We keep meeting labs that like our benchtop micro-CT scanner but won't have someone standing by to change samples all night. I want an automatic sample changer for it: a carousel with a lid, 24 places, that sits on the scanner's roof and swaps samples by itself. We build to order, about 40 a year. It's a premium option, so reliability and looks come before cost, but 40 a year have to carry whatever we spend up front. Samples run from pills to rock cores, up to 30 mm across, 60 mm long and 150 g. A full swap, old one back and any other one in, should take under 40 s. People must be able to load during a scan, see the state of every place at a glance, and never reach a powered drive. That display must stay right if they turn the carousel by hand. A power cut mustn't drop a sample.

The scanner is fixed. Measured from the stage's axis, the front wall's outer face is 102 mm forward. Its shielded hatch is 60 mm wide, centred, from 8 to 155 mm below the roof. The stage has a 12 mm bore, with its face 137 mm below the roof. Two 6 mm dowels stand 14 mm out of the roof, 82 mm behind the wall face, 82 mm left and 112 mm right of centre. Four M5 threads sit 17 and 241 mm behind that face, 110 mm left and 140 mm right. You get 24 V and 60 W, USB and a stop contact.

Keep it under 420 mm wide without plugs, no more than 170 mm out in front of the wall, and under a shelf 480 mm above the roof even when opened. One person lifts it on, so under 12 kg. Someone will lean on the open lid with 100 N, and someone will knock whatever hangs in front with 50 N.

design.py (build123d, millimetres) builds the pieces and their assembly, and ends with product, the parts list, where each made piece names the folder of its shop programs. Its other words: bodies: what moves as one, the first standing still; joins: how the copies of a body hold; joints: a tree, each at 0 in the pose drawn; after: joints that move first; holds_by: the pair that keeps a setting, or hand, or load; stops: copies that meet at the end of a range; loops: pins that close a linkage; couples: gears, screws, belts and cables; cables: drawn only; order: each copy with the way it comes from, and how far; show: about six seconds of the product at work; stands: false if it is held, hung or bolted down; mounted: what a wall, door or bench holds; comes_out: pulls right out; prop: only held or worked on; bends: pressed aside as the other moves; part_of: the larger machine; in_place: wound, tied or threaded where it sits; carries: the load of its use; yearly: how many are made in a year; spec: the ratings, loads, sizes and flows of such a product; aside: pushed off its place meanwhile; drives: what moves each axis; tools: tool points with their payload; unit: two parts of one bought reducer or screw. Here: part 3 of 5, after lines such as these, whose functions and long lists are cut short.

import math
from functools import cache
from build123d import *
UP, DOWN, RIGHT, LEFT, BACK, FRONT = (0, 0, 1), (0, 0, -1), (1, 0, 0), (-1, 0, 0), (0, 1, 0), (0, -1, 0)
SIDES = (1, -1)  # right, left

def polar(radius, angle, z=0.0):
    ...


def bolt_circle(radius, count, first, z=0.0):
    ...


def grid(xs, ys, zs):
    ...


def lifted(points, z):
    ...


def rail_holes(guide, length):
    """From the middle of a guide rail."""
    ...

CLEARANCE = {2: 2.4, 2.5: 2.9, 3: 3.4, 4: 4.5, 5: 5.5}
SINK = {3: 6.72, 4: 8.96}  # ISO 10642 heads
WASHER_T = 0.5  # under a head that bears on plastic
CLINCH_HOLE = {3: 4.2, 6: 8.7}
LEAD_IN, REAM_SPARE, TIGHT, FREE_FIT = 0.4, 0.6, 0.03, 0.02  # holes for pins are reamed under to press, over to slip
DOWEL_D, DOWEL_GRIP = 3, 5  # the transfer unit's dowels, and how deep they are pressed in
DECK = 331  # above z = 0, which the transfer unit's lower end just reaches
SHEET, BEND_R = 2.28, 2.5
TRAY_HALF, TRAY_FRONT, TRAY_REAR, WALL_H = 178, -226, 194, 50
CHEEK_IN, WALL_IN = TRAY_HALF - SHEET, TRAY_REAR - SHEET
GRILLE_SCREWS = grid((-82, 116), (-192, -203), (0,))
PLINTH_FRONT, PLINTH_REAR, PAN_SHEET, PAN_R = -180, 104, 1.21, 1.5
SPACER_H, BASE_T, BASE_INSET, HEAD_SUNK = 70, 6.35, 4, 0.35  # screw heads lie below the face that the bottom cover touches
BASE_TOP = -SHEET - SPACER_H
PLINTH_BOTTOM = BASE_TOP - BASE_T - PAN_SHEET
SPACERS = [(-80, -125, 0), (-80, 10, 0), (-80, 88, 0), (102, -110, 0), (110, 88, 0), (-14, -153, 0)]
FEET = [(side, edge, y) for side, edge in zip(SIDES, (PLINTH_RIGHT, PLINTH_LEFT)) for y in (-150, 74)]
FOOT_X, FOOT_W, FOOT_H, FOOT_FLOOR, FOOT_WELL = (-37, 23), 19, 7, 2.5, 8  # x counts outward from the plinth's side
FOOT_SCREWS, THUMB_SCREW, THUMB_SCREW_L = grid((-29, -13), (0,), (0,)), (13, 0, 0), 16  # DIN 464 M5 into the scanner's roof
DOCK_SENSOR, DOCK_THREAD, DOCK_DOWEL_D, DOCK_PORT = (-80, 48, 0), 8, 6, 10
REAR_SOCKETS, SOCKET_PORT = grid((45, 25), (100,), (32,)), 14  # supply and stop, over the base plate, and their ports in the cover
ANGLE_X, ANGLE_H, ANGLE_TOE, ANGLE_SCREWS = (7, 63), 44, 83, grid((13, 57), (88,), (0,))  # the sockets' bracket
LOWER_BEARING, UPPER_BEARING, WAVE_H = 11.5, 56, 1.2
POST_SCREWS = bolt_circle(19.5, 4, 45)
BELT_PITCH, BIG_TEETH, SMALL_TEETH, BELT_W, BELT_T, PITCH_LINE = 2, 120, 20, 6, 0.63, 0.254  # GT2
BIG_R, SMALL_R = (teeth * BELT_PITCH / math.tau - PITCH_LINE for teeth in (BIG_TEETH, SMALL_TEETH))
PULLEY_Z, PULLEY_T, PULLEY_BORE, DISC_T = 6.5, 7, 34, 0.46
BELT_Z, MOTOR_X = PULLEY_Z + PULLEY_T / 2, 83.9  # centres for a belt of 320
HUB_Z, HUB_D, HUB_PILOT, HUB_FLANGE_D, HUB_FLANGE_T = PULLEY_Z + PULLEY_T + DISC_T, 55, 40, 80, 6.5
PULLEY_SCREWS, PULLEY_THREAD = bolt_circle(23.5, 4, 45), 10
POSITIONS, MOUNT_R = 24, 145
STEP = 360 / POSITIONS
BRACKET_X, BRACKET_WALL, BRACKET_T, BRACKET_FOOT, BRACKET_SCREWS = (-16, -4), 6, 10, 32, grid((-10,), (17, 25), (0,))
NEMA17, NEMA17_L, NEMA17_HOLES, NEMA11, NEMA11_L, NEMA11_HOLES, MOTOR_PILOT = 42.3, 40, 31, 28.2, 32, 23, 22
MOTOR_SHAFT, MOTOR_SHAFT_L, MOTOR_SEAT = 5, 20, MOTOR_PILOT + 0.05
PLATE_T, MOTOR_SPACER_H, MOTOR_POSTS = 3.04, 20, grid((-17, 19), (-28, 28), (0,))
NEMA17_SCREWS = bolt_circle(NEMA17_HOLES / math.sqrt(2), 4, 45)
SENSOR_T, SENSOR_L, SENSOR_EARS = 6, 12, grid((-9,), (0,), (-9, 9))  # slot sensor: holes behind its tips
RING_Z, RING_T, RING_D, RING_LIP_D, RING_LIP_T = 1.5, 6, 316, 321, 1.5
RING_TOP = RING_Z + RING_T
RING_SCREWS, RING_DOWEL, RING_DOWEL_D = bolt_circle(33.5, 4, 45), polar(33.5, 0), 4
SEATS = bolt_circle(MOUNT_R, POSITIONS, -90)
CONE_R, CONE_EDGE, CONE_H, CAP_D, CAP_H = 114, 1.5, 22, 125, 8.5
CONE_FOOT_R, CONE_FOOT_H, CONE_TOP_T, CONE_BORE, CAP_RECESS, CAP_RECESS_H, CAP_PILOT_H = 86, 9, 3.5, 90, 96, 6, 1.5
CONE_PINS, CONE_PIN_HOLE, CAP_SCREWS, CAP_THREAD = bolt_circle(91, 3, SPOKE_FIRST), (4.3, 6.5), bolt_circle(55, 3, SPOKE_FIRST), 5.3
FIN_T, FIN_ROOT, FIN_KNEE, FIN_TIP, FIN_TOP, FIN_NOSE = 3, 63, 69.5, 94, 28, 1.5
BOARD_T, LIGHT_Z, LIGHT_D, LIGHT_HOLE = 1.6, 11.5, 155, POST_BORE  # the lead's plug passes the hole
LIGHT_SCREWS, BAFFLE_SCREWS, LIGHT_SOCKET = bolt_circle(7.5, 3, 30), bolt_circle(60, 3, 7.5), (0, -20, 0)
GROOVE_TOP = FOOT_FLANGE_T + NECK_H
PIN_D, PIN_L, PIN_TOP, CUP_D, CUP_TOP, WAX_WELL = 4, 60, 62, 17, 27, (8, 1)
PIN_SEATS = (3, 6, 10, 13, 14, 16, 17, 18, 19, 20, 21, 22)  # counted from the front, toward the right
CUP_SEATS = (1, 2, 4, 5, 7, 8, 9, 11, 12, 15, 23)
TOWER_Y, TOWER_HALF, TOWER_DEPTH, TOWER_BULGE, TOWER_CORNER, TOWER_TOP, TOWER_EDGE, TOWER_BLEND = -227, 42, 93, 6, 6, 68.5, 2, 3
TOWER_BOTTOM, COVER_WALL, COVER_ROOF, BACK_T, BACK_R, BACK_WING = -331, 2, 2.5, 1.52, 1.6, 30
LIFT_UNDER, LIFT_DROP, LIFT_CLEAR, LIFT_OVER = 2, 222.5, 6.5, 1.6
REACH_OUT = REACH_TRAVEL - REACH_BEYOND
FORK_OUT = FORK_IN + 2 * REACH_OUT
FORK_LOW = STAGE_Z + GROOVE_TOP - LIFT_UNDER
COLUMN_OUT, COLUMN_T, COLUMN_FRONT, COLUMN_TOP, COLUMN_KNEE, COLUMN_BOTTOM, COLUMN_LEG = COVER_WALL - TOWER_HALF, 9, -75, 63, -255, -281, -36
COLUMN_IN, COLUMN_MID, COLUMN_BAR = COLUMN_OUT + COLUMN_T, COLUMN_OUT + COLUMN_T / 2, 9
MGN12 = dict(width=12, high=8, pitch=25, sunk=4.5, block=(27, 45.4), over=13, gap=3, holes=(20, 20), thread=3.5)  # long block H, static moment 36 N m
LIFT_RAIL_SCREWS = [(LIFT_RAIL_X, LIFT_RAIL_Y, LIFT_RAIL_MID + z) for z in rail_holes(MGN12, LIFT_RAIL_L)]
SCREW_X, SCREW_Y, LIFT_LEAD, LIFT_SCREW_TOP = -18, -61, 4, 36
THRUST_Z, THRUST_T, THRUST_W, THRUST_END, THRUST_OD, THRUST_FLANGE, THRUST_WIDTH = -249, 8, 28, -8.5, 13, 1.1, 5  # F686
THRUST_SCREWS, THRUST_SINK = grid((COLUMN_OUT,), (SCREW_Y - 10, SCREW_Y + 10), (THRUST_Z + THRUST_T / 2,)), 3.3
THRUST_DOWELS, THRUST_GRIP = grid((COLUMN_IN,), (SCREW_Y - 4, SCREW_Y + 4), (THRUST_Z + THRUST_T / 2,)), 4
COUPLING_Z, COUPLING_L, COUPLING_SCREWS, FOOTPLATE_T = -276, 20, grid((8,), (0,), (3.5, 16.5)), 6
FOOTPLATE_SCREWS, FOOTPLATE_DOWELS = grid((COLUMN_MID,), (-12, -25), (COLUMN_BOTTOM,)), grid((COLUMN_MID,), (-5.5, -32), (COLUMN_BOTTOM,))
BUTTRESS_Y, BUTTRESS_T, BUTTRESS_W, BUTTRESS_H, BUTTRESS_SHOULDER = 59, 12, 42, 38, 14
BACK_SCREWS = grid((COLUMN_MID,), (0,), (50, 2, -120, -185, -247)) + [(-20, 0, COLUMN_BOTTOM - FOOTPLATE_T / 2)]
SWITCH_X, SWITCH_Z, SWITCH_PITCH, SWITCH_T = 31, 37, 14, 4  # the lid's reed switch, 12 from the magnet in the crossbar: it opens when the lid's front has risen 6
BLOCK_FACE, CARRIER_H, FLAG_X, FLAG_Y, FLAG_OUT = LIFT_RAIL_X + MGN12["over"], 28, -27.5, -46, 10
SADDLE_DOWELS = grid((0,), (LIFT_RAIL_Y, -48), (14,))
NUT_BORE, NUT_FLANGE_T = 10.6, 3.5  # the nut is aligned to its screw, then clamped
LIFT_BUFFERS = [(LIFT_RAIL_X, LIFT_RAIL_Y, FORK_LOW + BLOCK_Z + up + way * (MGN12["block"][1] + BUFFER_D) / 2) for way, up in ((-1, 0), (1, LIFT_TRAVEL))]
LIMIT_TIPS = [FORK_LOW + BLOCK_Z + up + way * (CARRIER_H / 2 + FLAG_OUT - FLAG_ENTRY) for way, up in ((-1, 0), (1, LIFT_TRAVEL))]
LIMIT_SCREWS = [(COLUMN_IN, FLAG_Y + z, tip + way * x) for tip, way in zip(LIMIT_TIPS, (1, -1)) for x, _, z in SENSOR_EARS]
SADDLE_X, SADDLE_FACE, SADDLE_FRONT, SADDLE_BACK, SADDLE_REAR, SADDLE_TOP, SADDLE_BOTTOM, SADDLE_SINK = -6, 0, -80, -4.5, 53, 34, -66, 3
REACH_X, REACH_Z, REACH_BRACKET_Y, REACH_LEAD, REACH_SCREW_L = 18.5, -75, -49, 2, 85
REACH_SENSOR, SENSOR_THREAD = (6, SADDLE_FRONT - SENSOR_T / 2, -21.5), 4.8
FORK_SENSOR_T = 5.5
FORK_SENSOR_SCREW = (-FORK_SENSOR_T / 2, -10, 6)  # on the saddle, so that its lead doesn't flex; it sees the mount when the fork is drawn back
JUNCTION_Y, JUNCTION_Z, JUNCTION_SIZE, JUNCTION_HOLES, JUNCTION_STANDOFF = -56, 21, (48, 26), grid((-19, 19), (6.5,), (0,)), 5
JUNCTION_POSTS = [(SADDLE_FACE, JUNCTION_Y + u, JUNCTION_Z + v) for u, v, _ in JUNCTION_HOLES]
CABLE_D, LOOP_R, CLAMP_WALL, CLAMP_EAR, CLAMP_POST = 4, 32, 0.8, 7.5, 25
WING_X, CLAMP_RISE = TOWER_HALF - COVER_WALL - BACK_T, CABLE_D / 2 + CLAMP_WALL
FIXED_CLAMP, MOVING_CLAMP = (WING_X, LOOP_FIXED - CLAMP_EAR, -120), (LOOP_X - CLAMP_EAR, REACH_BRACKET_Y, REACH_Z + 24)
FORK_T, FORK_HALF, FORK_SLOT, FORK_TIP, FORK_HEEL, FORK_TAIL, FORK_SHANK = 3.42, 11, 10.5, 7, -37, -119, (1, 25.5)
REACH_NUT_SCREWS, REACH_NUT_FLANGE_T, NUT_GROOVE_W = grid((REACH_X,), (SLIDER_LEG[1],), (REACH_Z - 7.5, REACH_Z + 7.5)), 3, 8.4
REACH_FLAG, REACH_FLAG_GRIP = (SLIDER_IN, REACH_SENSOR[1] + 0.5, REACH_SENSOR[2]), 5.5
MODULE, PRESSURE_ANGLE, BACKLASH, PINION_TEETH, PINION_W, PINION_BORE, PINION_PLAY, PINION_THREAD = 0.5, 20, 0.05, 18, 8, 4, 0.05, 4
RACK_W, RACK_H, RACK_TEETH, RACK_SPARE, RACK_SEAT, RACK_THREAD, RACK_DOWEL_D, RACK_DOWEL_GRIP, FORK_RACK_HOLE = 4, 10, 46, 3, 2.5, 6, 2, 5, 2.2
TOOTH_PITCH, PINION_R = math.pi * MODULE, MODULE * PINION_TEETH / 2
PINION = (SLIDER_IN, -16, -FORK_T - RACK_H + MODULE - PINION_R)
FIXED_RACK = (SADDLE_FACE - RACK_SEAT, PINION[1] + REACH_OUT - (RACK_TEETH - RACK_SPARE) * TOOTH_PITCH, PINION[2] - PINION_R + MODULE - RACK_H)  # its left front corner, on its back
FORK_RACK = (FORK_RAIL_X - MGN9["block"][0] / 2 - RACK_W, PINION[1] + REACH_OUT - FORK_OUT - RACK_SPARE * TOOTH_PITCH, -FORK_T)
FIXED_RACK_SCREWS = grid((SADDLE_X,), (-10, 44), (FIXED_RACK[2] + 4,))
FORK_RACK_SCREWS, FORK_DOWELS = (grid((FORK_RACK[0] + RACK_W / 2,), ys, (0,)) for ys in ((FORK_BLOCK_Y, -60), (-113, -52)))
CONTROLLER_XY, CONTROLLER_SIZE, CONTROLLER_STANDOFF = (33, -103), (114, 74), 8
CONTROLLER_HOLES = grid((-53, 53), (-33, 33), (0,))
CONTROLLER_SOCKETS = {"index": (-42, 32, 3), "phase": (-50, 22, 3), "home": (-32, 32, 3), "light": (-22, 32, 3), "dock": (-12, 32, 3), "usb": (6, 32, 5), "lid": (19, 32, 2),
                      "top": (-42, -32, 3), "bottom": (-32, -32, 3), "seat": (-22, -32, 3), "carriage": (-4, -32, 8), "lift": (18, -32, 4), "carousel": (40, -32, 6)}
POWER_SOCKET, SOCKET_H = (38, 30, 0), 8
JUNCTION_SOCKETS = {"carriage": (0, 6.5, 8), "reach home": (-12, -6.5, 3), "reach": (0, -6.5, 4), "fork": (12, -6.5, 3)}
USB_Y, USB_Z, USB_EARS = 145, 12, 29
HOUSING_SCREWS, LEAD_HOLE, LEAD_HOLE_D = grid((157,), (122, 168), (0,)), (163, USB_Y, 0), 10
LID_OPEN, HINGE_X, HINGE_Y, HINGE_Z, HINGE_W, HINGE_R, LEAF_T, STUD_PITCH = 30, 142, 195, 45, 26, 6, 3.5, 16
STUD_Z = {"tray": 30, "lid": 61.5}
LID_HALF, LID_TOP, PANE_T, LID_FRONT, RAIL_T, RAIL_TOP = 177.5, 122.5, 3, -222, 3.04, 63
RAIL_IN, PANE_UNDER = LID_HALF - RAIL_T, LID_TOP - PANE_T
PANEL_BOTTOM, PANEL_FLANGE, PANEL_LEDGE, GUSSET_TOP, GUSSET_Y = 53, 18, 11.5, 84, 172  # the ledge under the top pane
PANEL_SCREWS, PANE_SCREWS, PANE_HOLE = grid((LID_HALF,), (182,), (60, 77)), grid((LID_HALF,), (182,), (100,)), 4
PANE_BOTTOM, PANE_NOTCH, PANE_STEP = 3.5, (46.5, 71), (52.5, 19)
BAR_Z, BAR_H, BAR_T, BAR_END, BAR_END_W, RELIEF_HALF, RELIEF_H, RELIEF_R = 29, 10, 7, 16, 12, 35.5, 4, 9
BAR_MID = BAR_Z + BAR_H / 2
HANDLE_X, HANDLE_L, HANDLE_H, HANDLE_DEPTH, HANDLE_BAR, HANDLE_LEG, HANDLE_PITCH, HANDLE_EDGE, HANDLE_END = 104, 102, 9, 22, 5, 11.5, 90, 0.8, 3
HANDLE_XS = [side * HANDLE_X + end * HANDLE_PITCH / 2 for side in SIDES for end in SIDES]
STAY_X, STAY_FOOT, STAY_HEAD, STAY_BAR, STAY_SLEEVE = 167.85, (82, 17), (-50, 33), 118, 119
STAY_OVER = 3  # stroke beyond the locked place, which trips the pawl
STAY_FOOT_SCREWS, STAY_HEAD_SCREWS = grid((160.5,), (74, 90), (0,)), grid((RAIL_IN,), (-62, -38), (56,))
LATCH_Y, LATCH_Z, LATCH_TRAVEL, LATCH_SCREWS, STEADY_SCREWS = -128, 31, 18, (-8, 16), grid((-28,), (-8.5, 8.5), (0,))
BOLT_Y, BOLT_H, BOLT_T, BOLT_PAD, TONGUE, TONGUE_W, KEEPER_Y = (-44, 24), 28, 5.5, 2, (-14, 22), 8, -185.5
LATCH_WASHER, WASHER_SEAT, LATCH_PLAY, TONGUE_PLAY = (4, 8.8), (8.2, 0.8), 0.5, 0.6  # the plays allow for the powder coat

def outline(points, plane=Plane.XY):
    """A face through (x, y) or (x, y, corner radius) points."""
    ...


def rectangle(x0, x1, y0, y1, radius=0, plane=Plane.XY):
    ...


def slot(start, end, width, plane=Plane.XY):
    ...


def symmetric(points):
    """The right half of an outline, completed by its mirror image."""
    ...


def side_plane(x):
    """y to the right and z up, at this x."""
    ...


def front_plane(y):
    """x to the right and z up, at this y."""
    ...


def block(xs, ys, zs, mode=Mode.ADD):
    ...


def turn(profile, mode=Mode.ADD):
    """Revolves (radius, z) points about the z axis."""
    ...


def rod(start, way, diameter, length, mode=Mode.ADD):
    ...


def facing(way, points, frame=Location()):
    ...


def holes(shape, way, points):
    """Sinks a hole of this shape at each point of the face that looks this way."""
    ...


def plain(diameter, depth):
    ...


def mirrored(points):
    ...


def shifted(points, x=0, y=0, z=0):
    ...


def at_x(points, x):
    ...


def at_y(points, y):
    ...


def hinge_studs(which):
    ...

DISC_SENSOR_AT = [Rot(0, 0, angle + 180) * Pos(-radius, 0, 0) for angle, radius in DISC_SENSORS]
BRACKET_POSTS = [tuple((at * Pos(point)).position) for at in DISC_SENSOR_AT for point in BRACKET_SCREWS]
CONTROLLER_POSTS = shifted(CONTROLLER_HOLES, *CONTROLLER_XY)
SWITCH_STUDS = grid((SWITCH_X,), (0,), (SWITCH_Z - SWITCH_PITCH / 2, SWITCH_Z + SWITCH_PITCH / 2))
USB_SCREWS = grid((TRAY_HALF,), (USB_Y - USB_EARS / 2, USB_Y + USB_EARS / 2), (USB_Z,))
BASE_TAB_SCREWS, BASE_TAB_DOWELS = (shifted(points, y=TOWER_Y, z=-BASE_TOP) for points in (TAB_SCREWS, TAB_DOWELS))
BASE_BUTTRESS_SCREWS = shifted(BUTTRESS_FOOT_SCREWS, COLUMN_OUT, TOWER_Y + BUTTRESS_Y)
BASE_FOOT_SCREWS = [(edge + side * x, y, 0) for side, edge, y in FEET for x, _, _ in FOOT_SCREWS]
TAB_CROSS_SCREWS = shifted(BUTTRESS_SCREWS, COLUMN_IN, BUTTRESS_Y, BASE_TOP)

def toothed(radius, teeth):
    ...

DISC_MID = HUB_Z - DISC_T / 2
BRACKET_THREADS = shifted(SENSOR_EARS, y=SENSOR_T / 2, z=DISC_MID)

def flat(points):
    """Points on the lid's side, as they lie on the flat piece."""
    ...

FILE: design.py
def make_side_pane():
    """x runs rearward, y up."""
    with BuildPart() as pane:
        extrude(outline([(LID_FRONT, RAIL_TOP), (GUSSET_Y - 0.5, RAIL_TOP, 2.5), (GUSSET_Y - 0.5, GUSSET_TOP + 0.5, 2), (TRAY_REAR, GUSSET_TOP + 0.5), (TRAY_REAR, PANE_UNDER), (LID_FRONT, PANE_UNDER)]), PANE_T, dir=UP)
        holes(plain(PANE_HOLE, PANE_T), DOWN, flat(PANE_SCREWS))
    return pane.part


def make_front_pane():
    """Notched for the transfer cover; y is up."""
    (notch, notch_top), (step, step_top) = PANE_NOTCH, PANE_STEP
    with BuildPart() as pane:
        extrude(outline(symmetric([(notch, notch_top, 3), (notch, step_top, 1.5), (step, step_top, 1.5), (step, PANE_BOTTOM, 2), (LID_HALF, PANE_BOTTOM, 3), (LID_HALF, LID_TOP)])), PANE_T, dir=UP)
        holes(plain(5, PANE_T), DOWN, grid(HANDLE_XS, (BAR_MID,), (0,)))
    return pane.part


# ---------------------------------------------------------------- standard parts

def hexagon(across, z0, z1, mode=Mode.ADD):
    with BuildSketch(Plane.XY.offset(z0)) as section:
        RegularPolygon(across / 2, 6, major_radius=False)
    extrude(section.sketch, z1 - z0, mode=mode)


def tube(bore, outside, z0, z1, mode=Mode.ADD):
    turn([(bore / 2, z0), (outside / 2, z0), (outside / 2, z1), (bore / 2, z1)], mode)


@cache
def standard(name):
    """Screws, nuts, studs, pins and inserts by their standard's name."""
    kind, size = name.split()
    d, *rest = (float(n) for n in size.lstrip("M").split("x"))
    length, r = rest[0] if rest else 0, d / 2
    shank = [(0, -length), (r - 0.12 * d, -length), (r, 0.12 * d - length)]
    with BuildPart() as part:
        if kind == "ISO4762":
            head = {2: 3.8, 2.5: 4.5, 3: 5.5, 4: 7}[d] / 2
            turn(shank + [(r, 0), (head, 0), (head, 0.9 * d), (head - 0.1 * d, d), (0, d)])
            hexagon({2: 1.5, 2.5: 2, 3: 2.5, 4: 3}[d], 0.45 * d, d, Mode.SUBTRACT)
        elif kind == "ISO7380":
            head, high = 0.95 * d, 0.55 * d
            turn(shank + [(r, 0), (head, 0), (head, 0.15 * high), (0.72 * head, 0.78 * high, 0.6 * d), (0.42 * head, high), (0, high)])
            hexagon({2.5: 1.5, 3: 2, 4: 2.5}[d], 0.4 * high, high, Mode.SUBTRACT)
        elif kind == "ISO10642":
            turn(shank + [(r, r - SINK[d] / 2), (SINK[d] / 2, 0), (0, 0)])
            hexagon({3: 2, 4: 2.5}[d], -0.44 * d, 0, Mode.SUBTRACT)
        elif kind == "ISO4026":
            turn(shank + [(r, 0), (0, 0)])
            hexagon(r, -0.39 * length, 0, Mode.SUBTRACT)
        elif kind == "TAPPING":
            turn([(0, -length), (0.3, -length), (r, 0.8 * d - length), (r, 0), (2.75, 0), (2.75, 1.39), (1.8, 2.41), (0, 2.41)])
            block((-1.4, 1.4), (-0.3, 0.3), (1.1, 2.41), Mode.SUBTRACT)
            block((-0.3, 0.3), (-1.4, 1.4), (1.1, 2.41), Mode.SUBTRACT)
        elif kind in ("ISO4032", "ISO4035"):
            hexagon({3: 5.5, 6: 10, 8: 13}[d], 0, 0.8 * d if kind == "ISO4032" else r)
            rod((0, 0, 0), UP, d, d, Mode.SUBTRACT)
        elif kind == "ISO10511":
            hexagon(5.5, 0, 2.4)
            turn([(0, 2.4), (2.6, 2.4), (2.6, 3.6), (2.2, 4), (0, 4)])
            rod((0, 0, 0), UP, d, 4, Mode.SUBTRACT)
        elif kind in ("NYLON", "ISO7089"):
            tube(3.2, 7, 0, WASHER_T)
        elif kind == "CLINCH":
            body, high = {3: (6.3, 1.5), 6: (11, 4)}[d]
            turn([(r, -0.9), (CLINCH_HOLE[d] / 2, -0.9), (CLINCH_HOLE[d] / 2, 0), (body / 2, 0), (body / 2, high), (r, high)])
        elif kind == "STUD":
            turn([(0, 0), (r, 0), (r, length - 0.12 * d), (r - 0.12 * d, length), (0, length)])
        elif kind in ("ISO2338", "MAGNET"):
            c = 0.1 * d if kind == "ISO2338" else 0.2
            turn([(0, 0), (r - c, 0), (r, c), (r, length - c), (r - c, length), (0, length)])
        elif kind == "INSERT":
            tube(d, d + 1, -length, 0)
    return part.part


def make_hex_spacer(size, length, stud=0):
    """Tapped at the top; below it is tapped too, or has a stud."""
    with BuildPart() as spacer:
        hexagon({3: 5.5, 4: 7}[size], 0, length)
        rod((0, 0, length), DOWN, size, min(length - 0.5, 3 * size), Mode.SUBTRACT)
        if stud:
            rod((0, 0, 0), DOWN, size, stud)
        else:
            rod((0, 0, 0), UP, size, 3 * size, Mode.SUBTRACT)
    return spacer.part


def make_thumb_screw():
    """DIN 464 M5; its collar bears on z = 0."""
    with BuildPart() as screw:
        turn([(0, -THUMB_SCREW_L), (1.9, -THUMB_SCREW_L), (2.5, 0.6 - THUMB_SCREW_L), (2.5, 0), (5, 0), (5, 7.5, 1), (9.5, 7.5), (10, 8), (10, 11), (9.5, 11.5), (0, 11.5)])
    return screw.part


def make_bearing_ring(bore, outside, width, flange=0):
    with BuildPart() as ring:
        tube(bore, outside, 0, width)
        if flange:
            tube(bore, outside + 2, 0, flange)
    return ring.part


def make_stepper_stator(size, length, screws, thread):
    """NEMA face on z = 0, body below it, socket toward +x."""
    half, corner = size / 2, size / 10
    with BuildPart() as motor:
        for z0, z1, cut in ((0, -0.2 * length, corner), (-0.2 * length, -0.78 * length, 1.5 * corner), (-0.78 * length, -length, corner)):
            extrude(outline(symmetric([(half - cut, -half), (half, cut - half), (half, half - cut), (half - cut, half)]), Plane.XY.offset(z0)), z0 - z1, dir=DOWN)
        rod((0, 0, 0), UP, MOTOR_PILOT, 2)
        block((half, half + 4), (-6, 6), (1 - length, 7 - length))
        rod((0, 0, 2), DOWN, MOTOR_SHAFT + 0.1, length - 2, Mode.SUBTRACT)
        rod((0, 0, 0.5 - length / 4), DOWN, size / 2 + 0.4, length / 2 + 1, Mode.SUBTRACT)
        holes(plain(thread, 4.5), UP, screws)
    return motor.part


def make_stepper_rotor():
    with BuildPart() as rotor:
        rod((0, 0, 4 - NEMA17_L), UP, MOTOR_SHAFT, NEMA17_L - 4 + MOTOR_SHAFT_L)
        rod((0, 0, -NEMA17_L / 4), DOWN, NEMA17 / 2, NEMA17_L / 2)
        block((MOTOR_SHAFT / 2 - 0.5, MOTOR_SHAFT), (-3, 3), (3, MOTOR_SHAFT_L), Mode.SUBTRACT)
    return rotor.part


def make_small_pulley():
    """z = 0 is the belt's middle; the hub is on top."""
    with BuildPart() as pulley:
        extrude(toothed(SMALL_R, SMALL_TEETH), 3.5, both=True)
        rod((0, 0, -4.5), UP, 16, 1)
        rod((0, 0, 3.5), UP, 16, 6)
        rod((0, 0, -4.5), UP, MOTOR_SHAFT, 14, Mode.SUBTRACT)
        rod((0, 0, 6.5), RIGHT, 3, 8, Mode.SUBTRACT)
    return pulley.part


def make_belt():
    def loop(more):
        lean = math.degrees(math.acos((BIG_R - SMALL_R) / MOTOR_X))
        big, small = ([Vector(polar(radius + more, angle)) + Vector(x, 0) for angle in (lean, middle, -lean)] for radius, x, middle in ((BIG_R, 0, 180), (SMALL_R, MOTOR_X, 0)))
        with BuildSketch() as face:
            with BuildLine():
                ThreePointArc(*big)
                Line(big[2], small[2])
                ThreePointArc(*small[::-1])
                Line(small[0], big[0])
            make_face()
        return face.sketch

    with BuildPart() as belt:
        extrude(loop(BELT_T), BELT_W / 2, both=True)
        extrude(loop(0), BELT_W / 2, both=True, mode=Mode.SUBTRACT)
    return belt.part


def make_slot_sensor():
    """Prongs toward +x with their tips at x = 0; the beam crosses the gap along z."""
    with BuildPart() as sensor:
        extrude(outline([(0, 3), (0, 6.7), (-6, 6.7), (-6, 12, 1), (-SENSOR_L, 12, 1), (-SENSOR_L, -12, 1), (-6, -12, 1), (-6, -6.7), (0, -6.7), (0, -3), (-7, -3), (-7, 3)], front_plane(-SENSOR_T / 2)), SENSOR_T, dir=BACK)
        holes(plain(3.2, SENSOR_T), BACK, at_y(SENSOR_EARS, SENSOR_T / 2))
    return sensor.part


def make_barrel_sensor(thread, length):
    """Its face is on z = 0 and looks down."""
    with BuildPart() as sensor:
        turn([(0, 0), (thread / 2, 0), (thread / 2, length - 4), (thread / 2 - 1, length - 4), (thread / 2 - 1, length), (0, length)])
    return sensor.part


def make_fork_sensor():
    with BuildPart() as sensor:
        block((-FORK_SENSOR_T / 2, FORK_SENSOR_T / 2), (-11, 8), (0, FORK_SENSOR_T))
        holes(plain(2.2, FORK_SENSOR_T), DOWN, [(0, 0, 0)])
    return sensor.part


def make_lid_switch():
    with BuildPart() as switch:
        extrude(rectangle(-11.5, 11.5, -4.5, 4.5, 1), SWITCH_T, dir=UP)
        holes(plain(3.2, SWITCH_T), DOWN, grid((-SWITCH_PITCH / 2, SWITCH_PITCH / 2), (0,), (0,)))
    return switch.part


def make_guide_rail(guide, length):
    """Along y, on z = 0."""
    half = guide["width"] / 2
    with BuildPart() as rail:
        extrude(outline(symmetric([(half, 0), (half, guide["high"] - 3), (half - 0.8, guide["high"] - 2), (half, guide["high"] - 1), (half, guide["high"])]), front_plane(-length / 2)), length, dir=BACK)
        holes(plain(6, guide["sunk"]) + [(1.75, -guide["sunk"]), (1.75, -guide["high"])], UP, grid((0,), rail_holes(guide, length), (guide["high"],)))
    return rail.part


def block_threads(guide):
    across, along = guide["holes"]
    return grid((-across / 2, across / 2), (-along / 2, along / 2), (guide["over"],))


def make_guide_block(guide):
    (width, length), half = guide["block"], guide["width"] / 2 + 0.03
    with BuildPart() as carriage:
        section = [(width / 2, guide["over"]), (width / 2, guide["gap"]), (half, guide["gap"]), (half, guide["high"] - 3), (half - 0.8, guide["high"] - 2), (half, guide["high"] - 1), (half, guide["high"] + 0.03)]
        extrude(outline(symmetric(section), front_plane(-length / 2)), length, dir=BACK)
        holes(plain(3, guide["thread"]), UP, block_threads(guide))
    return carriage.part


LOCK_Z = THRUST_Z - THRUST_FLANGE


def make_lift_screw():
    """Tr8x4 with a 6 mm journal, an M6 thread and a 5 mm drive end with a flat."""
    shoulder, end = THRUST_Z + THRUST_T + THRUST_FLANGE, COUPLING_Z + COUPLING_L / 2 + 1
    with BuildPart() as screw:
        turn([(0, end), (2.5, end), (2.5, LOCK_Z - 5.5), (3, LOCK_Z - 5.5), (3, shoulder), (4, shoulder), (4, LIFT_SCREW_TOP - 1), (3, LIFT_SCREW_TOP), (0, LIFT_SCREW_TOP)])
        block((MOTOR_SHAFT / 2 - 0.5, MOTOR_SHAFT), (-3, 3), (end, end + 8.5), Mode.SUBTRACT)
    return screw.part


def make_lift_nut():
    with BuildPart() as nut:
        turn([(4.03, -NUT_FLANGE_T), (11, -NUT_FLANGE_T), (11, 0), (5.1, 0), (5.1, 11.5), (4.03, 11.5)])
        holes(plain(3.5, NUT_FLANGE_T), UP, bolt_circle(8, 4, 45))
    return nut.part


def make_screw_locknut():
    with BuildPart() as nut:
        hexagon(10, -5, -1)
        rod((0, 0, 0), DOWN, 8, 1)
        rod((0, 0, 0), DOWN, 6, 5, Mode.SUBTRACT)
    return nut.part


def make_coupling():
    with BuildPart() as coupling:
        tube(MOTOR_SHAFT, 16, 0, COUPLING_L)
        for z in (7, 9.7, 12.4):
            tube(9, 16, z, z + 0.6, Mode.SUBTRACT)
        holes(plain(3, 8), RIGHT, COUPLING_SCREWS)
    return coupling.part


def make_reach_screw():
    """The motor's own shaft, Tr5x2."""
    with BuildPart() as screw:
        rod((0, 0, 4 - NEMA11_L), UP, MOTOR_SHAFT, NEMA11_L - 4 + REACH_SCREW_L)
        rod((0, 0, -NEMA11_L / 4), DOWN, NEMA11 / 2, NEMA11_L / 2)
    return screw.part


def make_reach_nut():
    """Flange below z = 0; the sleeve holds the anti-backlash spring."""
    with BuildPart() as nut:
        extrude(slot((0, -6), (0, 6), 9), REACH_NUT_FLANGE_T, dir=DOWN)
        rod((0, 0, 0), UP, 8, 11)
        rod((0, 0, 11), DOWN, MOTOR_SHAFT + 0.06, 11 + REACH_NUT_FLANGE_T, Mode.SUBTRACT)
        holes(plain(CLEARANCE[2.5], REACH_NUT_FLANGE_T), UP, [(0, z - REACH_Z, 0) for _, _, z in REACH_NUT_SCREWS])
    return nut.part

def make_pinion():
    """Involute teeth; one of them points along +x."""
    pressure = math.radians(PRESSURE_ANGLE)
    root, base, tip = PINION_R - 1.25 * MODULE, PINION_R * math.cos(pressure), PINION_R + MODULE

    def flank(radius, way):
        roll = math.acos(min(base / radius, 1))
        return polar(radius, way * math.degrees((TOOTH_PITCH / 2 - BACKLASH) / (2 * PINION_R) + math.tan(pressure) - pressure - math.tan(roll) + roll))

    with BuildSketch() as tooth:
        with BuildLine():
            Polyline(flank(base, -1), flank(root - 0.2, -1), flank(root - 0.2, 1), flank(base, 1))
            for way in SIDES:
                ThreePointArc(flank(base, way), flank(PINION_R, way), flank(tip, way))
            ThreePointArc(flank(tip, 1), (tip, 0), flank(tip, -1))
        make_face()
    with BuildPart() as pinion:
        with BuildSketch():
            Circle(root)
            with PolarLocations(0, PINION_TEETH):
                add(tooth.sketch)
            Circle(PINION_BORE / 2 + FREE_FIT, mode=Mode.SUBTRACT)
        extrude(amount=PINION_W)
    return pinion.part


def make_pinion_screw():
    """Its shoulder bears on z = 0."""
    r, top = PINION_BORE / 2, PINION_W + 2 * PINION_PLAY
    with BuildPart() as screw:
        turn([(0, -PINION_THREAD), (1.1, -PINION_THREAD), (1.5, 0.4 - PINION_THREAD), (1.5, 0), (r, 0), (r, top), (r + 1, top), (r + 1, top + 2.5), (0, top + 2.5)])
        hexagon(2, top + 0.8, top + 2.5, Mode.SUBTRACT)
    return screw.part


def rack_bar(corner, way):
    """From this corner of its back toward +x and +y, with its teeth up (1) or down (-1); it begins and ends in the middle of a gap."""
    (x, y, z), lean, half, length = corner, math.tan(math.radians(PRESSURE_ANGLE)), (TOOTH_PITCH / 2 - BACKLASH) / 2, RACK_TEETH * TOOTH_PITCH
    root, pitch_line = -1.25 * MODULE, RACK_H - MODULE
    teeth = [((k + 0.5) * TOOTH_PITCH + side * (half - high * lean), pitch_line + high) for k in range(RACK_TEETH) for side, high in ((-1, root), (-1, MODULE), (1, MODULE), (1, root))]
    profile = [(0, 0), (0, pitch_line + root), *teeth, (length, pitch_line + root), (length, 0)]
    extrude(outline([(y + u, z + way * v) for u, v in profile], side_plane(x)), RACK_W, dir=RIGHT)


def make_fixed_rack():
    with BuildPart() as rack:
        rack_bar(FIXED_RACK, 1)
        holes(plain(2.5, RACK_W), LEFT, at_x(FIXED_RACK_SCREWS, FIXED_RACK[0]))
    return rack.part


def make_fork_rack():
    with BuildPart() as rack:
        rack_bar(FORK_RACK, -1)
        holes(plain(2, RACK_THREAD), UP, lifted(FORK_RACK_SCREWS, -FORK_T))
        holes(plain(RACK_DOWEL_D - TIGHT, RACK_DOWEL_GRIP), UP, lifted(FORK_DOWELS, -FORK_T))
    return rack.part


def make_buffer(diameter, length, pin=0, tyre=0):
    """Rubber over its whole length, or only a tyre at the end of a steel pin."""
    stem = [(pin / 2, 0), (pin / 2, length - tyre), (diameter / 2, length - tyre)] if tyre else [(diameter / 2, 0)]
    with BuildPart() as buffer:
        turn([(0, -5), (1.5, -5), (1.5, 0), *stem, (diameter / 2, length, 1), (0, length)])
    return buffer.part


def make_socket(pins, pitch=2, depth=4.5, high=SOCKET_H):
    """A keyed header with its plug in it."""
    half = (pins + 1) * pitch / 2 - 0.05
    with BuildPart() as socket:
        block((-half, half), (-depth / 2, depth / 2), (0, high - 2))
        block((0.5 - half, half - 0.5), (0.5 - depth / 2, depth / 2), (high - 2, high))
    return socket.part


def make_panel_socket(bore):
    """M8 thread; the panel's face is z = 0."""
    with BuildPart() as socket:
        turn([(0, -13), (3.25, -13), (3.25, -8), (4, -8), (4, 0), (5, 0), (5, 2), (bore / 2, 2), (bore / 2, -7), (0, -7)])
    return socket.part


def make_usb_socket():
    """USB type B; its flange and its mouth lie on z = 0."""
    with BuildPart() as socket:
        extrude(rectangle(-19, 19, -5, 5, 4), 3, dir=DOWN)
        block((-6.2, 6.2), (-5.7, 5.7), (-16, 0))
        block((-4, 4), (-3.6, 3.6), (-9, 0), Mode.SUBTRACT)
        holes(plain(3, 3), UP, grid((-USB_EARS / 2, USB_EARS / 2), (0,), (0,)))
    return socket.part


USB_PLUG_L = 50


def make_usb_plug():
    with BuildPart() as plug:
        block((-4.02, 4.02), (-3.62, 3.62), (-9, 3))
        extrude(rectangle(-6, 6, -5.8, 5.8, 2, Plane.XY.offset(3)), 32, dir=UP)
        turn([(0, 35), (4.5, 35), (3.5, USB_PLUG_L), (0, USB_PLUG_L)])
        for z in (38, 41.5, 45):
            tube(6, 10, z, z + 1.3, Mode.SUBTRACT)
    return plug.part


def make_clip(bore, base):
    """Stuck on z = 0; the cable runs along y."""
    half = bore / 2
    with BuildPart() as clip:
        extrude(outline(symmetric([(base / 2, 0), (base / 2, 1), (half + 1, 1), (half + 1, bore + 1.7, 0.4 * bore)]), front_plane(-6)), 12, dir=BACK)
        extrude(rectangle(-half, half, 0.7, bore + 0.7, 0.3 * bore, front_plane(-6)), 12, dir=BACK, mode=Mode.SUBTRACT)
    return clip.part


def make_cable_clamp():
    """A P-clamp, screwed down on z = 0; the cable runs along y."""
    with BuildPart() as clamp:
        block((-3.5, CLAMP_EAR), (-4, 4), (0, 2 * CLAMP_WALL))
        rod((CLAMP_EAR, -4, CLAMP_RISE), BACK, 2 * CLAMP_RISE, 8)
        rod((CLAMP_EAR, -4, CLAMP_RISE), BACK, CABLE_D, 8, Mode.SUBTRACT)
        holes(plain(3.2, 2 * CLAMP_WALL), DOWN, [(0, 0, 0)])
    return clamp.part


def make_grommet(sheet):
    r = LEAD_HOLE_D / 2
    with BuildPart() as grommet:
        turn([(r - 1.2, 1.2), (r + 1.2, 1.2), (r + 1.2, 0), (r, 0), (r, -sheet), (r + 1.2, -sheet), (r + 1.2, -sheet - 1.2), (r - 1.2, -sheet - 1.2)])
    return grommet.part


def make_hinge_leaf(which):
    """Half of a torque hinge about the x axis: the tray's has the outer knuckles and the pin."""
    face, half, knuckle, stud = TRAY_REAR - HINGE_Y, HINGE_W / 2, 6.5, STUD_Z[which] - HINGE_Z
    with BuildPart() as leaf:
        extrude(rectangle(-half, half, 0, stud + math.copysign(6.5, stud), 2, front_plane(face)), LEAF_T, dir=BACK)
        rod((-half, 0, 0), RIGHT, 2 * HINGE_R + 0.4, HINGE_W, Mode.SUBTRACT)
        spans = [(-half, -knuckle - 0.05), (knuckle + 0.05, half)] if which == "tray" else [(-knuckle, knuckle)]
        for start, end in spans:
            rod((start, 0, 0), RIGHT, 2 * HINGE_R, end - start)
            block((start, end), (face, face + LEAF_T), (0, stud))
        rod((-half, 0, 0), RIGHT, *((4, HINGE_W) if which == "tray" else (4.06, HINGE_W, Mode.SUBTRACT)))
        holes(plain(CLEARANCE[3], LEAF_T), FRONT, grid((-STUD_PITCH / 2, STUD_PITCH / 2), (face,), (stud,)))
    return leaf.part


LID_AT = Pos(0, HINGE_Y, DECK + HINGE_Z) * Rot(-LID_OPEN, 0, 0) * Pos(0, -HINGE_Y, -HINGE_Z)
STAY_OPEN = (LID_AT * Pos(0, *STAY_HEAD)).position - Vector(0, STAY_FOOT[0], DECK + STAY_FOOT[1])
STAY_SHUT = Vector(0, *STAY_HEAD) - Vector(0, *STAY_FOOT)
STAY_LEAN, STAY_STROKE, STAY_PLATE = STAY_OPEN.get_angle(Vector(UP)), STAY_OPEN.length - STAY_SHUT.length, 1.5


def hinge_angle(stay):
    """Between the stay's two pivots, when it is this long."""
    foot, head = (math.dist(pivot, (HINGE_Y, HINGE_Z)) for pivot in (STAY_FOOT, STAY_HEAD))
    return math.degrees(math.acos((foot ** 2 + head ** 2 - stay ** 2) / (2 * foot * head)))


LID_OVER = hinge_angle(STAY_OPEN.length + STAY_OVER) - hinge_angle(STAY_OPEN.length)


def make_stay_foot():
    """x is outward from the stay's bar, and the origin lies under its pivot."""
    inner, high = 1.45, STAY_FOOT[1]
    with BuildPart() as foot:
        extrude(outline([(-15, -14, 4), (inner + STAY_PLATE, -14), (inner + STAY_PLATE, 14), (-15, 14, 4)]), STAY_PLATE, dir=UP)
        extrude(outline([(-14, 0), (14, 0), (7, high + 7, 6), (-7, high + 7, 6)], side_plane(inner)), STAY_PLATE, dir=RIGHT)
        rod((inner, 0, high), LEFT, 4, 3)
        rod((-inner, 0, high), LEFT, 8, 2.2)
        holes(plain(3, 1), LEFT, [(-inner - 2.2, 0, high)])
        holes(plain(CLEARANCE[3], STAY_PLATE), DOWN, shifted(STAY_FOOT_SCREWS, -STAY_X, -STAY_FOOT[0]))
    return foot.part


def make_stay_bar():
    with BuildPart() as bar:
        extrude(outline(symmetric([(6, -6, 5.9), (6, STAY_BAR - 6), (7, STAY_BAR - 6), (7, STAY_BAR)]), side_plane(-1.25)), 2.5, dir=RIGHT)
        rod((-1.25, 0, 0), RIGHT, 4.06, 2.5, Mode.SUBTRACT)
    return bar.part


def make_stay_sleeve():
    """Its pawl locks the stay as drawn, and lets go when the lid is lifted on to the end of the stroke; the left stay is the right one turned round."""
    head, mouth, shoulder, xs = STAY_OPEN.length, STAY_OPEN.length - STAY_SLEEVE, STAY_BAR - 6 - STAY_OVER, (-3.25, 4.75)
    middle = sum(xs) / 2
    with BuildPart() as sleeve:
        extrude(rectangle(*xs, -8.5, 8.5, 1, Plane.XY.offset(mouth)), STAY_SLEEVE + 13, dir=UP)
        block((-1.3, 1.3), (-6.05, 6.05), (mouth, shoulder), Mode.SUBTRACT)
        block((-1.3, 1.3), (-7.1, 7.1), (shoulder, STAY_BAR + STAY_STROKE + 2), Mode.SUBTRACT)
        block((middle - 3, middle + 3), (-7.5, 7.5), (head + 11.5, head + 13), Mode.SUBTRACT)
        rod((xs[0], 0, head), RIGHT, 5.06, 8, Mode.SUBTRACT)
        for way in SIDES:
            holes(plain(3, 0.5), (0, way, 0), grid((middle,), (8.5 * way,), (mouth + 6, head + 6)))
        block((middle - 1.3, middle + 1.3), (-8.5, -7), (mouth + 13, mouth + 28), Mode.SUBTRACT)
    return sleeve.part


def make_stay_head():
    """x is outward from the stay's bar, and the origin is its pivot."""
    outer, screws = RAIL_IN - STAY_X, shifted(STAY_HEAD_SCREWS, -STAY_X, -STAY_HEAD[0], -STAY_HEAD[1])
    high = screws[0][2]
    with BuildPart() as head:
        extrude(outline(symmetric([(5, -7, 5), (18, high - 5, 3), (18, high + 5, 3)]), side_plane(outer)), STAY_PLATE, dir=LEFT)
        rod((outer, 0, 0), LEFT, 5, outer + 3.25)
        holes(plain(CLEARANCE[3], STAY_PLATE), RIGHT, screws)
    return head.part


# ---------------------------------------------------------------- samples on the mounts; each stands on z = 0

def make_tablet(width, thick, high):
    with BuildPart() as tablet:
        with BuildSketch(Plane.XZ):
            with Locations((0, high / 2 - 0.3)):
                Ellipse(width / 2, high / 2)
        extrude(amount=thick / 2, both=True)
        fillet(tablet.edges().filter_by(GeomType.ELLIPSE), min(width, high) ** 2 / max(width, high) / 3.5)
        block((-width, width), (-thick, thick), (-1, 0), Mode.SUBTRACT)
    return tablet.part


def make_core(diameter, high, edge=0.8):
    with BuildPart() as core:
        turn([(0, 0), (diameter / 2, 0, edge), (diameter / 2, high, edge), (0, high)])
    return core.part


def make_foam_plug(diameter, high):
    with BuildPart() as plug:
        add(make_core(diameter, high, 2.5))
        for row in range(4):
            with Locations(*bolt_circle(diameter / 2 + 0.3, 9, 20 * row + 7, 3.5 + 4.2 * row)):
                Sphere(1.9, mode=Mode.SUBTRACT)
    return plug.part


def make_component(width, thick, high, stalk=0, edge=0.6):
    with BuildPart() as component:
        extrude(rectangle(-width / 2, width / 2, stalk, stalk + high, edge, Plane.XZ), thick / 2, both=True)
        if stalk:
            rod((0, 0, 0), UP, 3, stalk)
    return component.part


def make_chunk(width, thick, high, lean):
    with BuildPart() as chunk:
        loft([outline([(x * s + lean * z, y * s) for x, y in ((-width / 2, -thick / 4), (0, -thick / 2), (width / 2, -thick / 5), (width / 3, thick / 2), (-width / 3, thick / 2))], Plane.XY.offset(high * z))
              for z, s in ((0, 0.9), (0.45, 1), (1, 0.8 if not lean else 0.45))], ruled=True)
    return chunk.part


def make_circuit_sample():
    with BuildPart() as board:
        block((-8.2, 8.2), (-0.8, 0.8), (0, 21))
        block((-3, 3), (-1.8, 0), (3.5, 9.5))
        holes(plain(1, 1.6), FRONT, grid([2.54 * k for k in range(-2, 3)], (-0.8,), (15.5, 18)))
    return board.part


def make_watch():
    with BuildPart() as watch:
        extrude(rectangle(-18, 18, 0, 44, 7, Plane.XZ), 5.5, both=True)
        fillet(watch.edges().group_by(Axis.Y)[0] + watch.edges().group_by(Axis.Y)[-1], 2)
        extrude(rectangle(-15.5, 15.5, 2.5, 41.5, 4.5, front_plane(-5.5)), 0.8, dir=BACK, mode=Mode.SUBTRACT)
        rod((-17, 0, 11), LEFT, 5, 3.5)
    return watch.part


def make_watch_glass():
    with BuildPart() as glass:
        extrude(rectangle(-15.4, 15.4, 2.6, 41.4, 4.4, front_plane(-5.5)), 0.8, dir=BACK)
    return glass.part


def make_inhaler():
    with BuildPart() as inhaler:
        turn([(0, 0), (15, 0), (15, 16), (14.3, 16), (14.3, 17.5), (15.3, 17.5), (15.3, 47, 60), (11.5, 68, 5), (0, 68)])
    return inhaler.part


def make_fluted_sample(diameter, high, flutes):
    with BuildPart() as wheel:
        with BuildSketch():
            Circle(diameter / 2)
            with PolarLocations(diameter / 2, flutes):
                Circle(0.7, mode=Mode.SUBTRACT)
        extrude(amount=high)
    return wheel.part


# ---------------------------------------------------------------- places

def frame(origin, x_way, z_way):
    return Plane(origin, x_dir=x_way, z_dir=z_way).location


DECK_AT = Pos(0, 0, DECK)
BASE_AT, RING_AT, CONE_AT, LIGHT_AT = (DECK_AT * Pos(0, 0, z) for z in (BASE_TOP, RING_Z, RING_TOP, LIGHT_Z))
PAN_AT = BASE_AT * Pos(0, 0, -BASE_T)
MOTOR_PLATE_AT = BASE_AT * Pos(MOTOR_X, 0, MOTOR_SPACER_H)
SMALL_PULLEY_AT = BASE_AT * Pos(MOTOR_X, 0, BELT_Z) * Rot(0, 0, -90)
CONTROLLER_AT = BASE_AT * Pos(*CONTROLLER_XY, CONTROLLER_STANDOFF)
TOWER_AT = DECK_AT * Pos(0, TOWER_Y, 0)
LIFT_SCREW_AT = TOWER_AT * Pos(SCREW_X, SCREW_Y, 0)
LIFT_AT = TOWER_AT * Pos(0, 0, FORK_LOW + LIFT_UNDER)
SLIDER_AT, REACH_AT = (LIFT_AT * Pos(0, y, 0) for y in (REACH_OUT, FORK_OUT))
PINION_AT = SLIDER_AT * frame(PINION, UP, LEFT)
STAGE_AT = REACH_AT * Pos(0, 0, -GROOVE_TOP)
REACH_MOTOR_AT = LIFT_AT * frame((REACH_X, REACH_BRACKET_Y - PLATE_T, REACH_Z), UP, BACK)
JUNCTION_AT = LIFT_AT * frame((SADDLE_FACE + JUNCTION_STANDOFF, JUNCTION_Y, JUNCTION_Z), BACK, RIGHT)
USB_AT = DECK_AT * frame((CHEEK_IN, USB_Y, USB_Z), BACK, RIGHT)
STEPPERS_AT = [MOTOR_PLATE_AT * frame((0, 0, PLATE_T), FRONT, DOWN), LIFT_SCREW_AT * Pos(0, 0, COLUMN_BOTTOM - FOOTPLATE_T)]
THRUST_AT = [LIFT_SCREW_AT * Pos(0, 0, LOCK_Z), LIFT_SCREW_AT * frame((0, 0, THRUST_Z + THRUST_T + THRUST_FLANGE), RIGHT, DOWN)]
LATCH_AT = [DECK_AT * frame((side * TRAY_HALF, LATCH_Y, LATCH_Z), BACK, (side, 0, 0)) for side in SIDES]
BOLT_AT = [at * Pos(0, 0, -BOLT_T - BOLT_PAD - SHEET - LATCH_PLAY) for at in LATCH_AT]
STAY_AT = [DECK_AT * Pos(side * STAY_X, *STAY_FOOT) * Rot(STAY_LEAN, 0, 0) for side in SIDES]
REAR_SOCKETS_AT = facing(BACK, REAR_SOCKETS, BASE_AT)
FEET_AT = [PAN_AT * frame((edge, y, -PAN_SHEET), (side, 0, 0), UP) for side, edge, y in FEET]
BUTTRESS_AT = TOWER_AT * Pos(COLUMN_OUT, BUTTRESS_Y, BASE_TOP)
SWITCH_AT = TOWER_AT * frame((SWITCH_X, -BACK_T, SWITCH_Z), UP, FRONT)
FORK_SENSOR_AT = LIFT_AT * frame(FORK_SENSOR_SCREW, DOWN, RIGHT)
CLAMP_POST_AT = LIFT_AT * Pos(0, -PLATE_T, 0) * frame(MOVING_CLAMP, RIGHT, FRONT)
CLAMPS_AT = [TOWER_AT * frame(FIXED_CLAMP, BACK, LEFT), CLAMP_POST_AT * Pos(0, 0, CLAMP_POST)]
CROSSBAR_AT = LID_AT * Pos(0, LID_FRONT, BAR_Z)
DOCK_SENSOR_Z, DOCK_SENSOR_L, SEAT_SENSOR_L = PLINTH_BOTTOM - FOOT_H + 1, 35, 25
CLIPS = {  # for leads that lie still
    "Cable clip": [*(("Tray-1", DECK_AT * frame((x, y, -SHEET), across, DOWN)) for x, y, across in ((125, 128, BACK), (35, -164, RIGHT), (52, -25, RIGHT), (-52, -8, RIGHT))),
                   ("Stepper stator-1", DECK_AT * frame((MOTOR_X - NEMA17 / 2, 0, -35), UP, LEFT))],
    "Lead clip": [("Base plate-1", BASE_AT * frame((-12, -57, 0), BACK, UP)), ("Tray-1", DECK_AT * frame((53, -150, -SHEET), RIGHT, DOWN)),
                  *(("Tower back-1", TOWER_AT * frame((SWITCH_X, -BACK_T, z), RIGHT, FRONT)) for z in (-75, -210)),
                  *(("Column-1", TOWER_AT * frame((COLUMN_MID, COLUMN_FRONT + COLUMN_BAR, z), RIGHT, BACK)) for z in (-63, -177))],
}


def on_seat(seat_number, z=0, turned=0):
    return CONE_AT * Pos(SEATS[seat_number]) * Pos(0, 0, z) * Rot(0, 0, turned)


def both_sides(points, place, inward=False):
    return [at for side in SIDES for at in facing((-side if inward else side, 0, 0), [(side * x, y, z) for x, y, z in points], place)]


def sockets(pins):
    return [at * Pos(x, y, BOARD_T) for at, table in ((CONTROLLER_AT, CONTROLLER_SOCKETS), (JUNCTION_AT, JUNCTION_SOCKETS)) for x, y, count in table.values() if count == pins]


PLACES = {
    "Deck spacer": facing(UP, SPACERS, BASE_AT),
    "Dock foot": FEET_AT,
    "Thumb screw": [at * Pos(THUMB_SCREW) for at in FEET_AT],
    "Latch slider": LATCH_AT,
    "Latch bolt": BOLT_AT,
    "Latch spring": [at * Pos(*LATCH_WASHER, BOLT_T + BOLT_PAD - WASHER_SEAT[1]) for at in BOLT_AT],
    "Spindle bearing inner": [BASE_AT * Pos(0, 0, z) for z in (LOWER_BEARING, UPPER_BEARING)],
    "Spindle bearing outer": [BASE_AT * Pos(0, 0, z) for z in (LOWER_BEARING, UPPER_BEARING)],
    "Stepper stator": STEPPERS_AT,
    "Stepper rotor": STEPPERS_AT,
    "Motor spacer": facing(UP, shifted(MOTOR_POSTS, MOTOR_X), BASE_AT),
    "Sensor bracket": [BASE_AT * at for at in DISC_SENSOR_AT],
    "Slot sensor": [*(BASE_AT * at * Pos(0, 0, DISC_MID) for at in DISC_SENSOR_AT),
                    *(TOWER_AT * frame((COLUMN_IN + SENSOR_T / 2, FLAG_Y, tip), way, BACK) for tip, way in zip(LIMIT_TIPS, (UP, DOWN))), LIFT_AT * Pos(REACH_SENSOR)],
    "Controller spacer": facing(UP, CONTROLLER_POSTS, BASE_AT),
    "Junction spacer": facing(RIGHT, JUNCTION_POSTS, LIFT_AT),
    "Socket 2": sockets(2),
    "Socket 3": sockets(3) + [LIGHT_AT * Pos(LIGHT_SOCKET) * Pos(0, 0, BOARD_T)],
    "Socket 4": sockets(4),
    "Socket 5": sockets(5),
    "Socket 6": sockets(6),
    "Socket 8": sockets(8),
    "Cable clamp": CLAMPS_AT,
    **{name: [at for _, at in clips] for name, clips in CLIPS.items()},
    "Light fin": [CONE_AT * Rot(0, 0, k * STEP) * frame((0, FIN_T / 2, 0), RIGHT, FRONT) for k in range(POSITIONS)],
    "Pin mount": [on_seat(k) for k in PIN_SEATS],
    "Cup mount": [on_seat(k) for k in CUP_SEATS] + [STAGE_AT],
    "Thrust bearing inner": THRUST_AT,
    "Thrust bearing outer": THRUST_AT,
    "Lift buffer": facing(RIGHT, LIFT_BUFFERS, TOWER_AT),
    "Lid rail": [LID_AT * frame((x, 0, 0), BACK, RIGHT) for x in (RAIL_IN, -LID_HALF)],
    "Side pane": [LID_AT * frame((x, 0, 0), BACK, RIGHT) for x in (RAIL_IN, -RAIL_IN - PANE_T)],
    "Handle": [LID_AT * Pos(side * HANDLE_X, LID_FRONT - PANE_T, BAR_MID - HANDLE_H / 2) for side in SIDES],
    "Hinge base": [DECK_AT * Pos(side * HINGE_X, HINGE_Y, HINGE_Z) for side in SIDES],
    "Hinge leaf": [LID_AT * Pos(side * HINGE_X, HINGE_Y, HINGE_Z) for side in SIDES],
    "Stay foot": [DECK_AT * Pos(side * STAY_X, STAY_FOOT[0], 0) * Rot(0, 0, 90 - 90 * side) for side in SIDES],
    "Stay bar": STAY_AT,
    "Stay sleeve": [at * Rot(0, 0, 90 - 90 * side) for at, side in zip(STAY_AT, SIDES)],
    "Stay head": [LID_AT * Pos(side * STAY_X, *STAY_HEAD) * Rot(0, 0, 90 - 90 * side) for side in SIDES],
    "Rock core": [on_seat(8, CUP_TOP), STAGE_AT * Pos(0, 0, CUP_TOP)],
}

HINGE_STUDS = {which: hinge_studs(which) for which in STUD_Z}
# Screws and plain nuts on metal threads go in with medium threadlocker; those that touch acrylic, which it would craze, have a nylon patch.
FASTENERS = {
    "Tab dowel": ("ISO2338 3x10", facing(UP, lifted(BASE_TAB_DOWELS, -DOWEL_GRIP), BASE_AT)),
    "Post screw": ("ISO10642 M4x10", facing(DOWN, lifted(POST_SCREWS, HEAD_SUNK - BASE_T), BASE_AT)),
    "Tab screw": ("ISO10642 M4x16", facing(DOWN, lifted(BASE_TAB_SCREWS, HEAD_SUNK - BASE_T), BASE_AT)),
    "Spacer screw": ("ISO10642 M4x16", facing(DOWN, lifted(SPACERS, HEAD_SUNK - BASE_T), BASE_AT)),
    "Buttress foot screw": ("ISO10642 M4x16", facing(DOWN, lifted(BASE_BUTTRESS_SCREWS, HEAD_SUNK - BASE_T), BASE_AT)),
    "Buttress screw": ("ISO4762 M4x16", facing(RIGHT, TAB_CROSS_SCREWS, TOWER_AT)),
    "Foot screw": ("ISO4762 M4x10", facing(DOWN, lifted(BASE_FOOT_SCREWS, -PAN_SHEET - FOOT_FLOOR), PAN_AT)),
    "Deck stud": ("STUD M4x10", facing(DOWN, SPACERS, DECK_AT)),
    "Wall stud": ("STUD M3x10", facing(BACK, HINGE_STUDS["tray"], DECK_AT)),
    "Wall nut": ("ISO10511 M3", facing(BACK, at_y(HINGE_STUDS["tray"], TRAY_REAR + LEAF_T), DECK_AT)),
    "Lid switch stud": ("STUD M3x10", facing(FRONT, SWITCH_STUDS, TOWER_AT)),  # stud and nut are stainless, which leaves the magnet's field as it is
    "Lid switch nut": ("ISO4032 M3", facing(FRONT, at_y(SWITCH_STUDS, -BACK_T - SWITCH_T), TOWER_AT)),
    "Deck clinch nut": ("CLINCH M3", facing(DOWN, lifted(mirrored(STAY_FOOT_SCREWS), -SHEET), DECK_AT)),
    "Seat clinch nut": ("CLINCH M6", facing(DOWN, lifted(SEATS[:1], -SHEET), DECK_AT)),
    "Seat sensor nut": ("ISO4035 M6", facing(DOWN, lifted(SEATS[:1], -SHEET - 4), DECK_AT)),
    "Dock sensor nut": ("ISO4035 M8x1", facing(UP, [DOCK_SENSOR], BASE_AT)),
    "Socket nut": ("ISO4035 M8x1", [at * frame((0, 0, -BACK_T), RIGHT, DOWN) for at in REAR_SOCKETS_AT]),
    "Socket bracket screw": ("ISO7380 M3x6", facing(UP, lifted(ANGLE_SCREWS, BACK_T), BASE_AT)),
    "Grille insert": ("INSERT M3x4", facing(UP, lifted(GRILLE_SCREWS, -SHEET), DECK_AT)),
    "Grille screw": ("ISO7380 M3x6", facing(UP, GRILLE_SCREWS, DECK_AT)),
    "Housing screw": ("TAPPING 2.9x9.5", facing(DOWN, lifted(HOUSING_SCREWS, -SHEET), DECK_AT)),
    "USB screw": ("ISO7380 M3x6", facing(RIGHT, USB_SCREWS, DECK_AT)),
    "Latch washer": ("ISO7089 M3", [at for bolt, steady in zip(BOLT_AT, STEADY_SCREWS) for at in facing(DOWN, grid(LATCH_SCREWS, (0,), (0,)) + [steady], bolt)]),
    "Latch screw": ("ISO7380 M3x16", [at for bolt in BOLT_AT for at in facing(DOWN, grid(LATCH_SCREWS, (0,), (-WASHER_T,)), bolt)]),
    "Steady screw": ("ISO7380 M3x8", [at for bolt, steady in zip(BOLT_AT, STEADY_SCREWS) for at in facing(DOWN, lifted([steady], -WASHER_T), bolt)]),
    "Pulley screw": ("ISO10642 M3x16", facing(DOWN, lifted(PULLEY_SCREWS, PULLEY_Z), BASE_AT)),
    "Pulley set screw": ("ISO4026 M3x5", facing(RIGHT, [(MOTOR_SHAFT / 2 + 4.5, 0, 6.5)], SMALL_PULLEY_AT)),
    "Coupling set screw": ("ISO4026 M3x5", facing(RIGHT, at_x(COUPLING_SCREWS, MOTOR_SHAFT / 2 + 4.5), LIFT_SCREW_AT * Pos(0, 0, COUPLING_Z))),
    "Carousel motor screw": ("ISO7380 M3x6", facing(DOWN, NEMA17_SCREWS, MOTOR_PLATE_AT)),
    "Motor plate screw": ("ISO7380 M3x8", facing(UP, lifted(MOTOR_POSTS, PLATE_T), MOTOR_PLATE_AT)),
    "Disc sensor screw": ("ISO7380 M3x10", [at for place in DISC_SENSOR_AT for at in facing(FRONT, at_y(BRACKET_THREADS, -SENSOR_T / 2), BASE_AT * place)]),
    "Bracket screw": ("ISO7380 M3x16", facing(UP, lifted(BRACKET_POSTS, BRACKET_T), BASE_AT)),
    "Controller screw": ("ISO7380 M3x6", facing(UP, lifted(CONTROLLER_HOLES, BOARD_T), CONTROLLER_AT)),
    "Ring dowel": ("ISO2338 4x12", facing(UP, lifted([RING_DOWEL], -HUB_FLANGE_T), RING_AT)),
    "Ring screw": ("ISO10642 M4x12", facing(UP, lifted(RING_SCREWS, RING_T), RING_AT)),
    "Diffuser pin": ("ISO2338 4x12", facing(UP, CONE_PINS, RING_AT)),
    "Cap washer": ("NYLON M3", facing(DOWN, lifted(CAP_SCREWS, CONE_H - CONE_TOP_T), CONE_AT)),
    "Cap screw": ("ISO7380 M3x8", facing(DOWN, lifted(CAP_SCREWS, CONE_H - CONE_TOP_T - WASHER_T), CONE_AT)),
    "Light board screw": ("ISO7380 M3x6", facing(UP, lifted(LIGHT_SCREWS, BOARD_T), LIGHT_AT)),
    "Baffle screw": ("TAPPING 2.9x9.5", facing(DOWN, BAFFLE_SCREWS, LIGHT_AT)),
    "Mount pin": (f"ISO2338 {PIN_D}x{PIN_L}", [on_seat(k, PIN_TOP - PIN_L) for k in PIN_SEATS]),
    "Lift rail screw": ("ISO4762 M3x10", facing(RIGHT, shifted(LIFT_RAIL_SCREWS, MGN12["high"] - MGN12["sunk"]), TOWER_AT)),
    "Bearing block screw": ("ISO4762 M3x12", facing(LEFT, shifted(THRUST_SCREWS, THRUST_SINK), TOWER_AT)),
    "Bearing block dowel": ("ISO2338 3x8", facing(LEFT, shifted(THRUST_DOWELS, THRUST_GRIP), TOWER_AT)),
    "Column foot dowel": ("ISO2338 3x10", facing(UP, shifted(FOOTPLATE_DOWELS, z=-DOWEL_GRIP), TOWER_AT)),

    "Saddle dowel": ("ISO2338 3x10", facing(RIGHT, at_x(SADDLE_DOWELS, SADDLE_X - DOWEL_GRIP), LIFT_AT)),
    "Fork dowel": ("ISO2338 2x8", facing(UP, lifted(FORK_DOWELS, -FORK_T - RACK_DOWEL_GRIP), REACH_AT)),
    "Reach flag": ("ISO2338 3x10", facing(LEFT, shifted([REACH_FLAG], REACH_FLAG_GRIP), SLIDER_AT)),
    "Clamp stud": ("STUD M3x8", [CLAMPS_AT[0] * Pos(0, 0, -BACK_T)]),
    "Clamp nut": ("ISO4032 M3", [CLAMPS_AT[0] * Pos(0, 0, 2 * CLAMP_WALL)] + facing(BACK, [MOVING_CLAMP], LIFT_AT)),
    "Clamp screw": ("ISO7380 M3x6", [CLAMPS_AT[1] * Pos(0, 0, 2 * CLAMP_WALL)]),
    "Limit sensor screw": ("ISO7380 M3x10", facing(RIGHT, shifted(LIMIT_SCREWS, SENSOR_T), TOWER_AT)),
    "Lift motor screw": ("ISO4762 M3x10", facing(UP, lifted(NEMA17_SCREWS, COLUMN_BOTTOM), LIFT_SCREW_AT)),
    "Column foot screw": ("ISO4762 M4x16", facing(DOWN, shifted(FOOTPLATE_SCREWS, z=-FOOTPLATE_T), TOWER_AT)),
    "Back screw": ("ISO7380 M3x8", facing(BACK, BACK_SCREWS, TOWER_AT)),
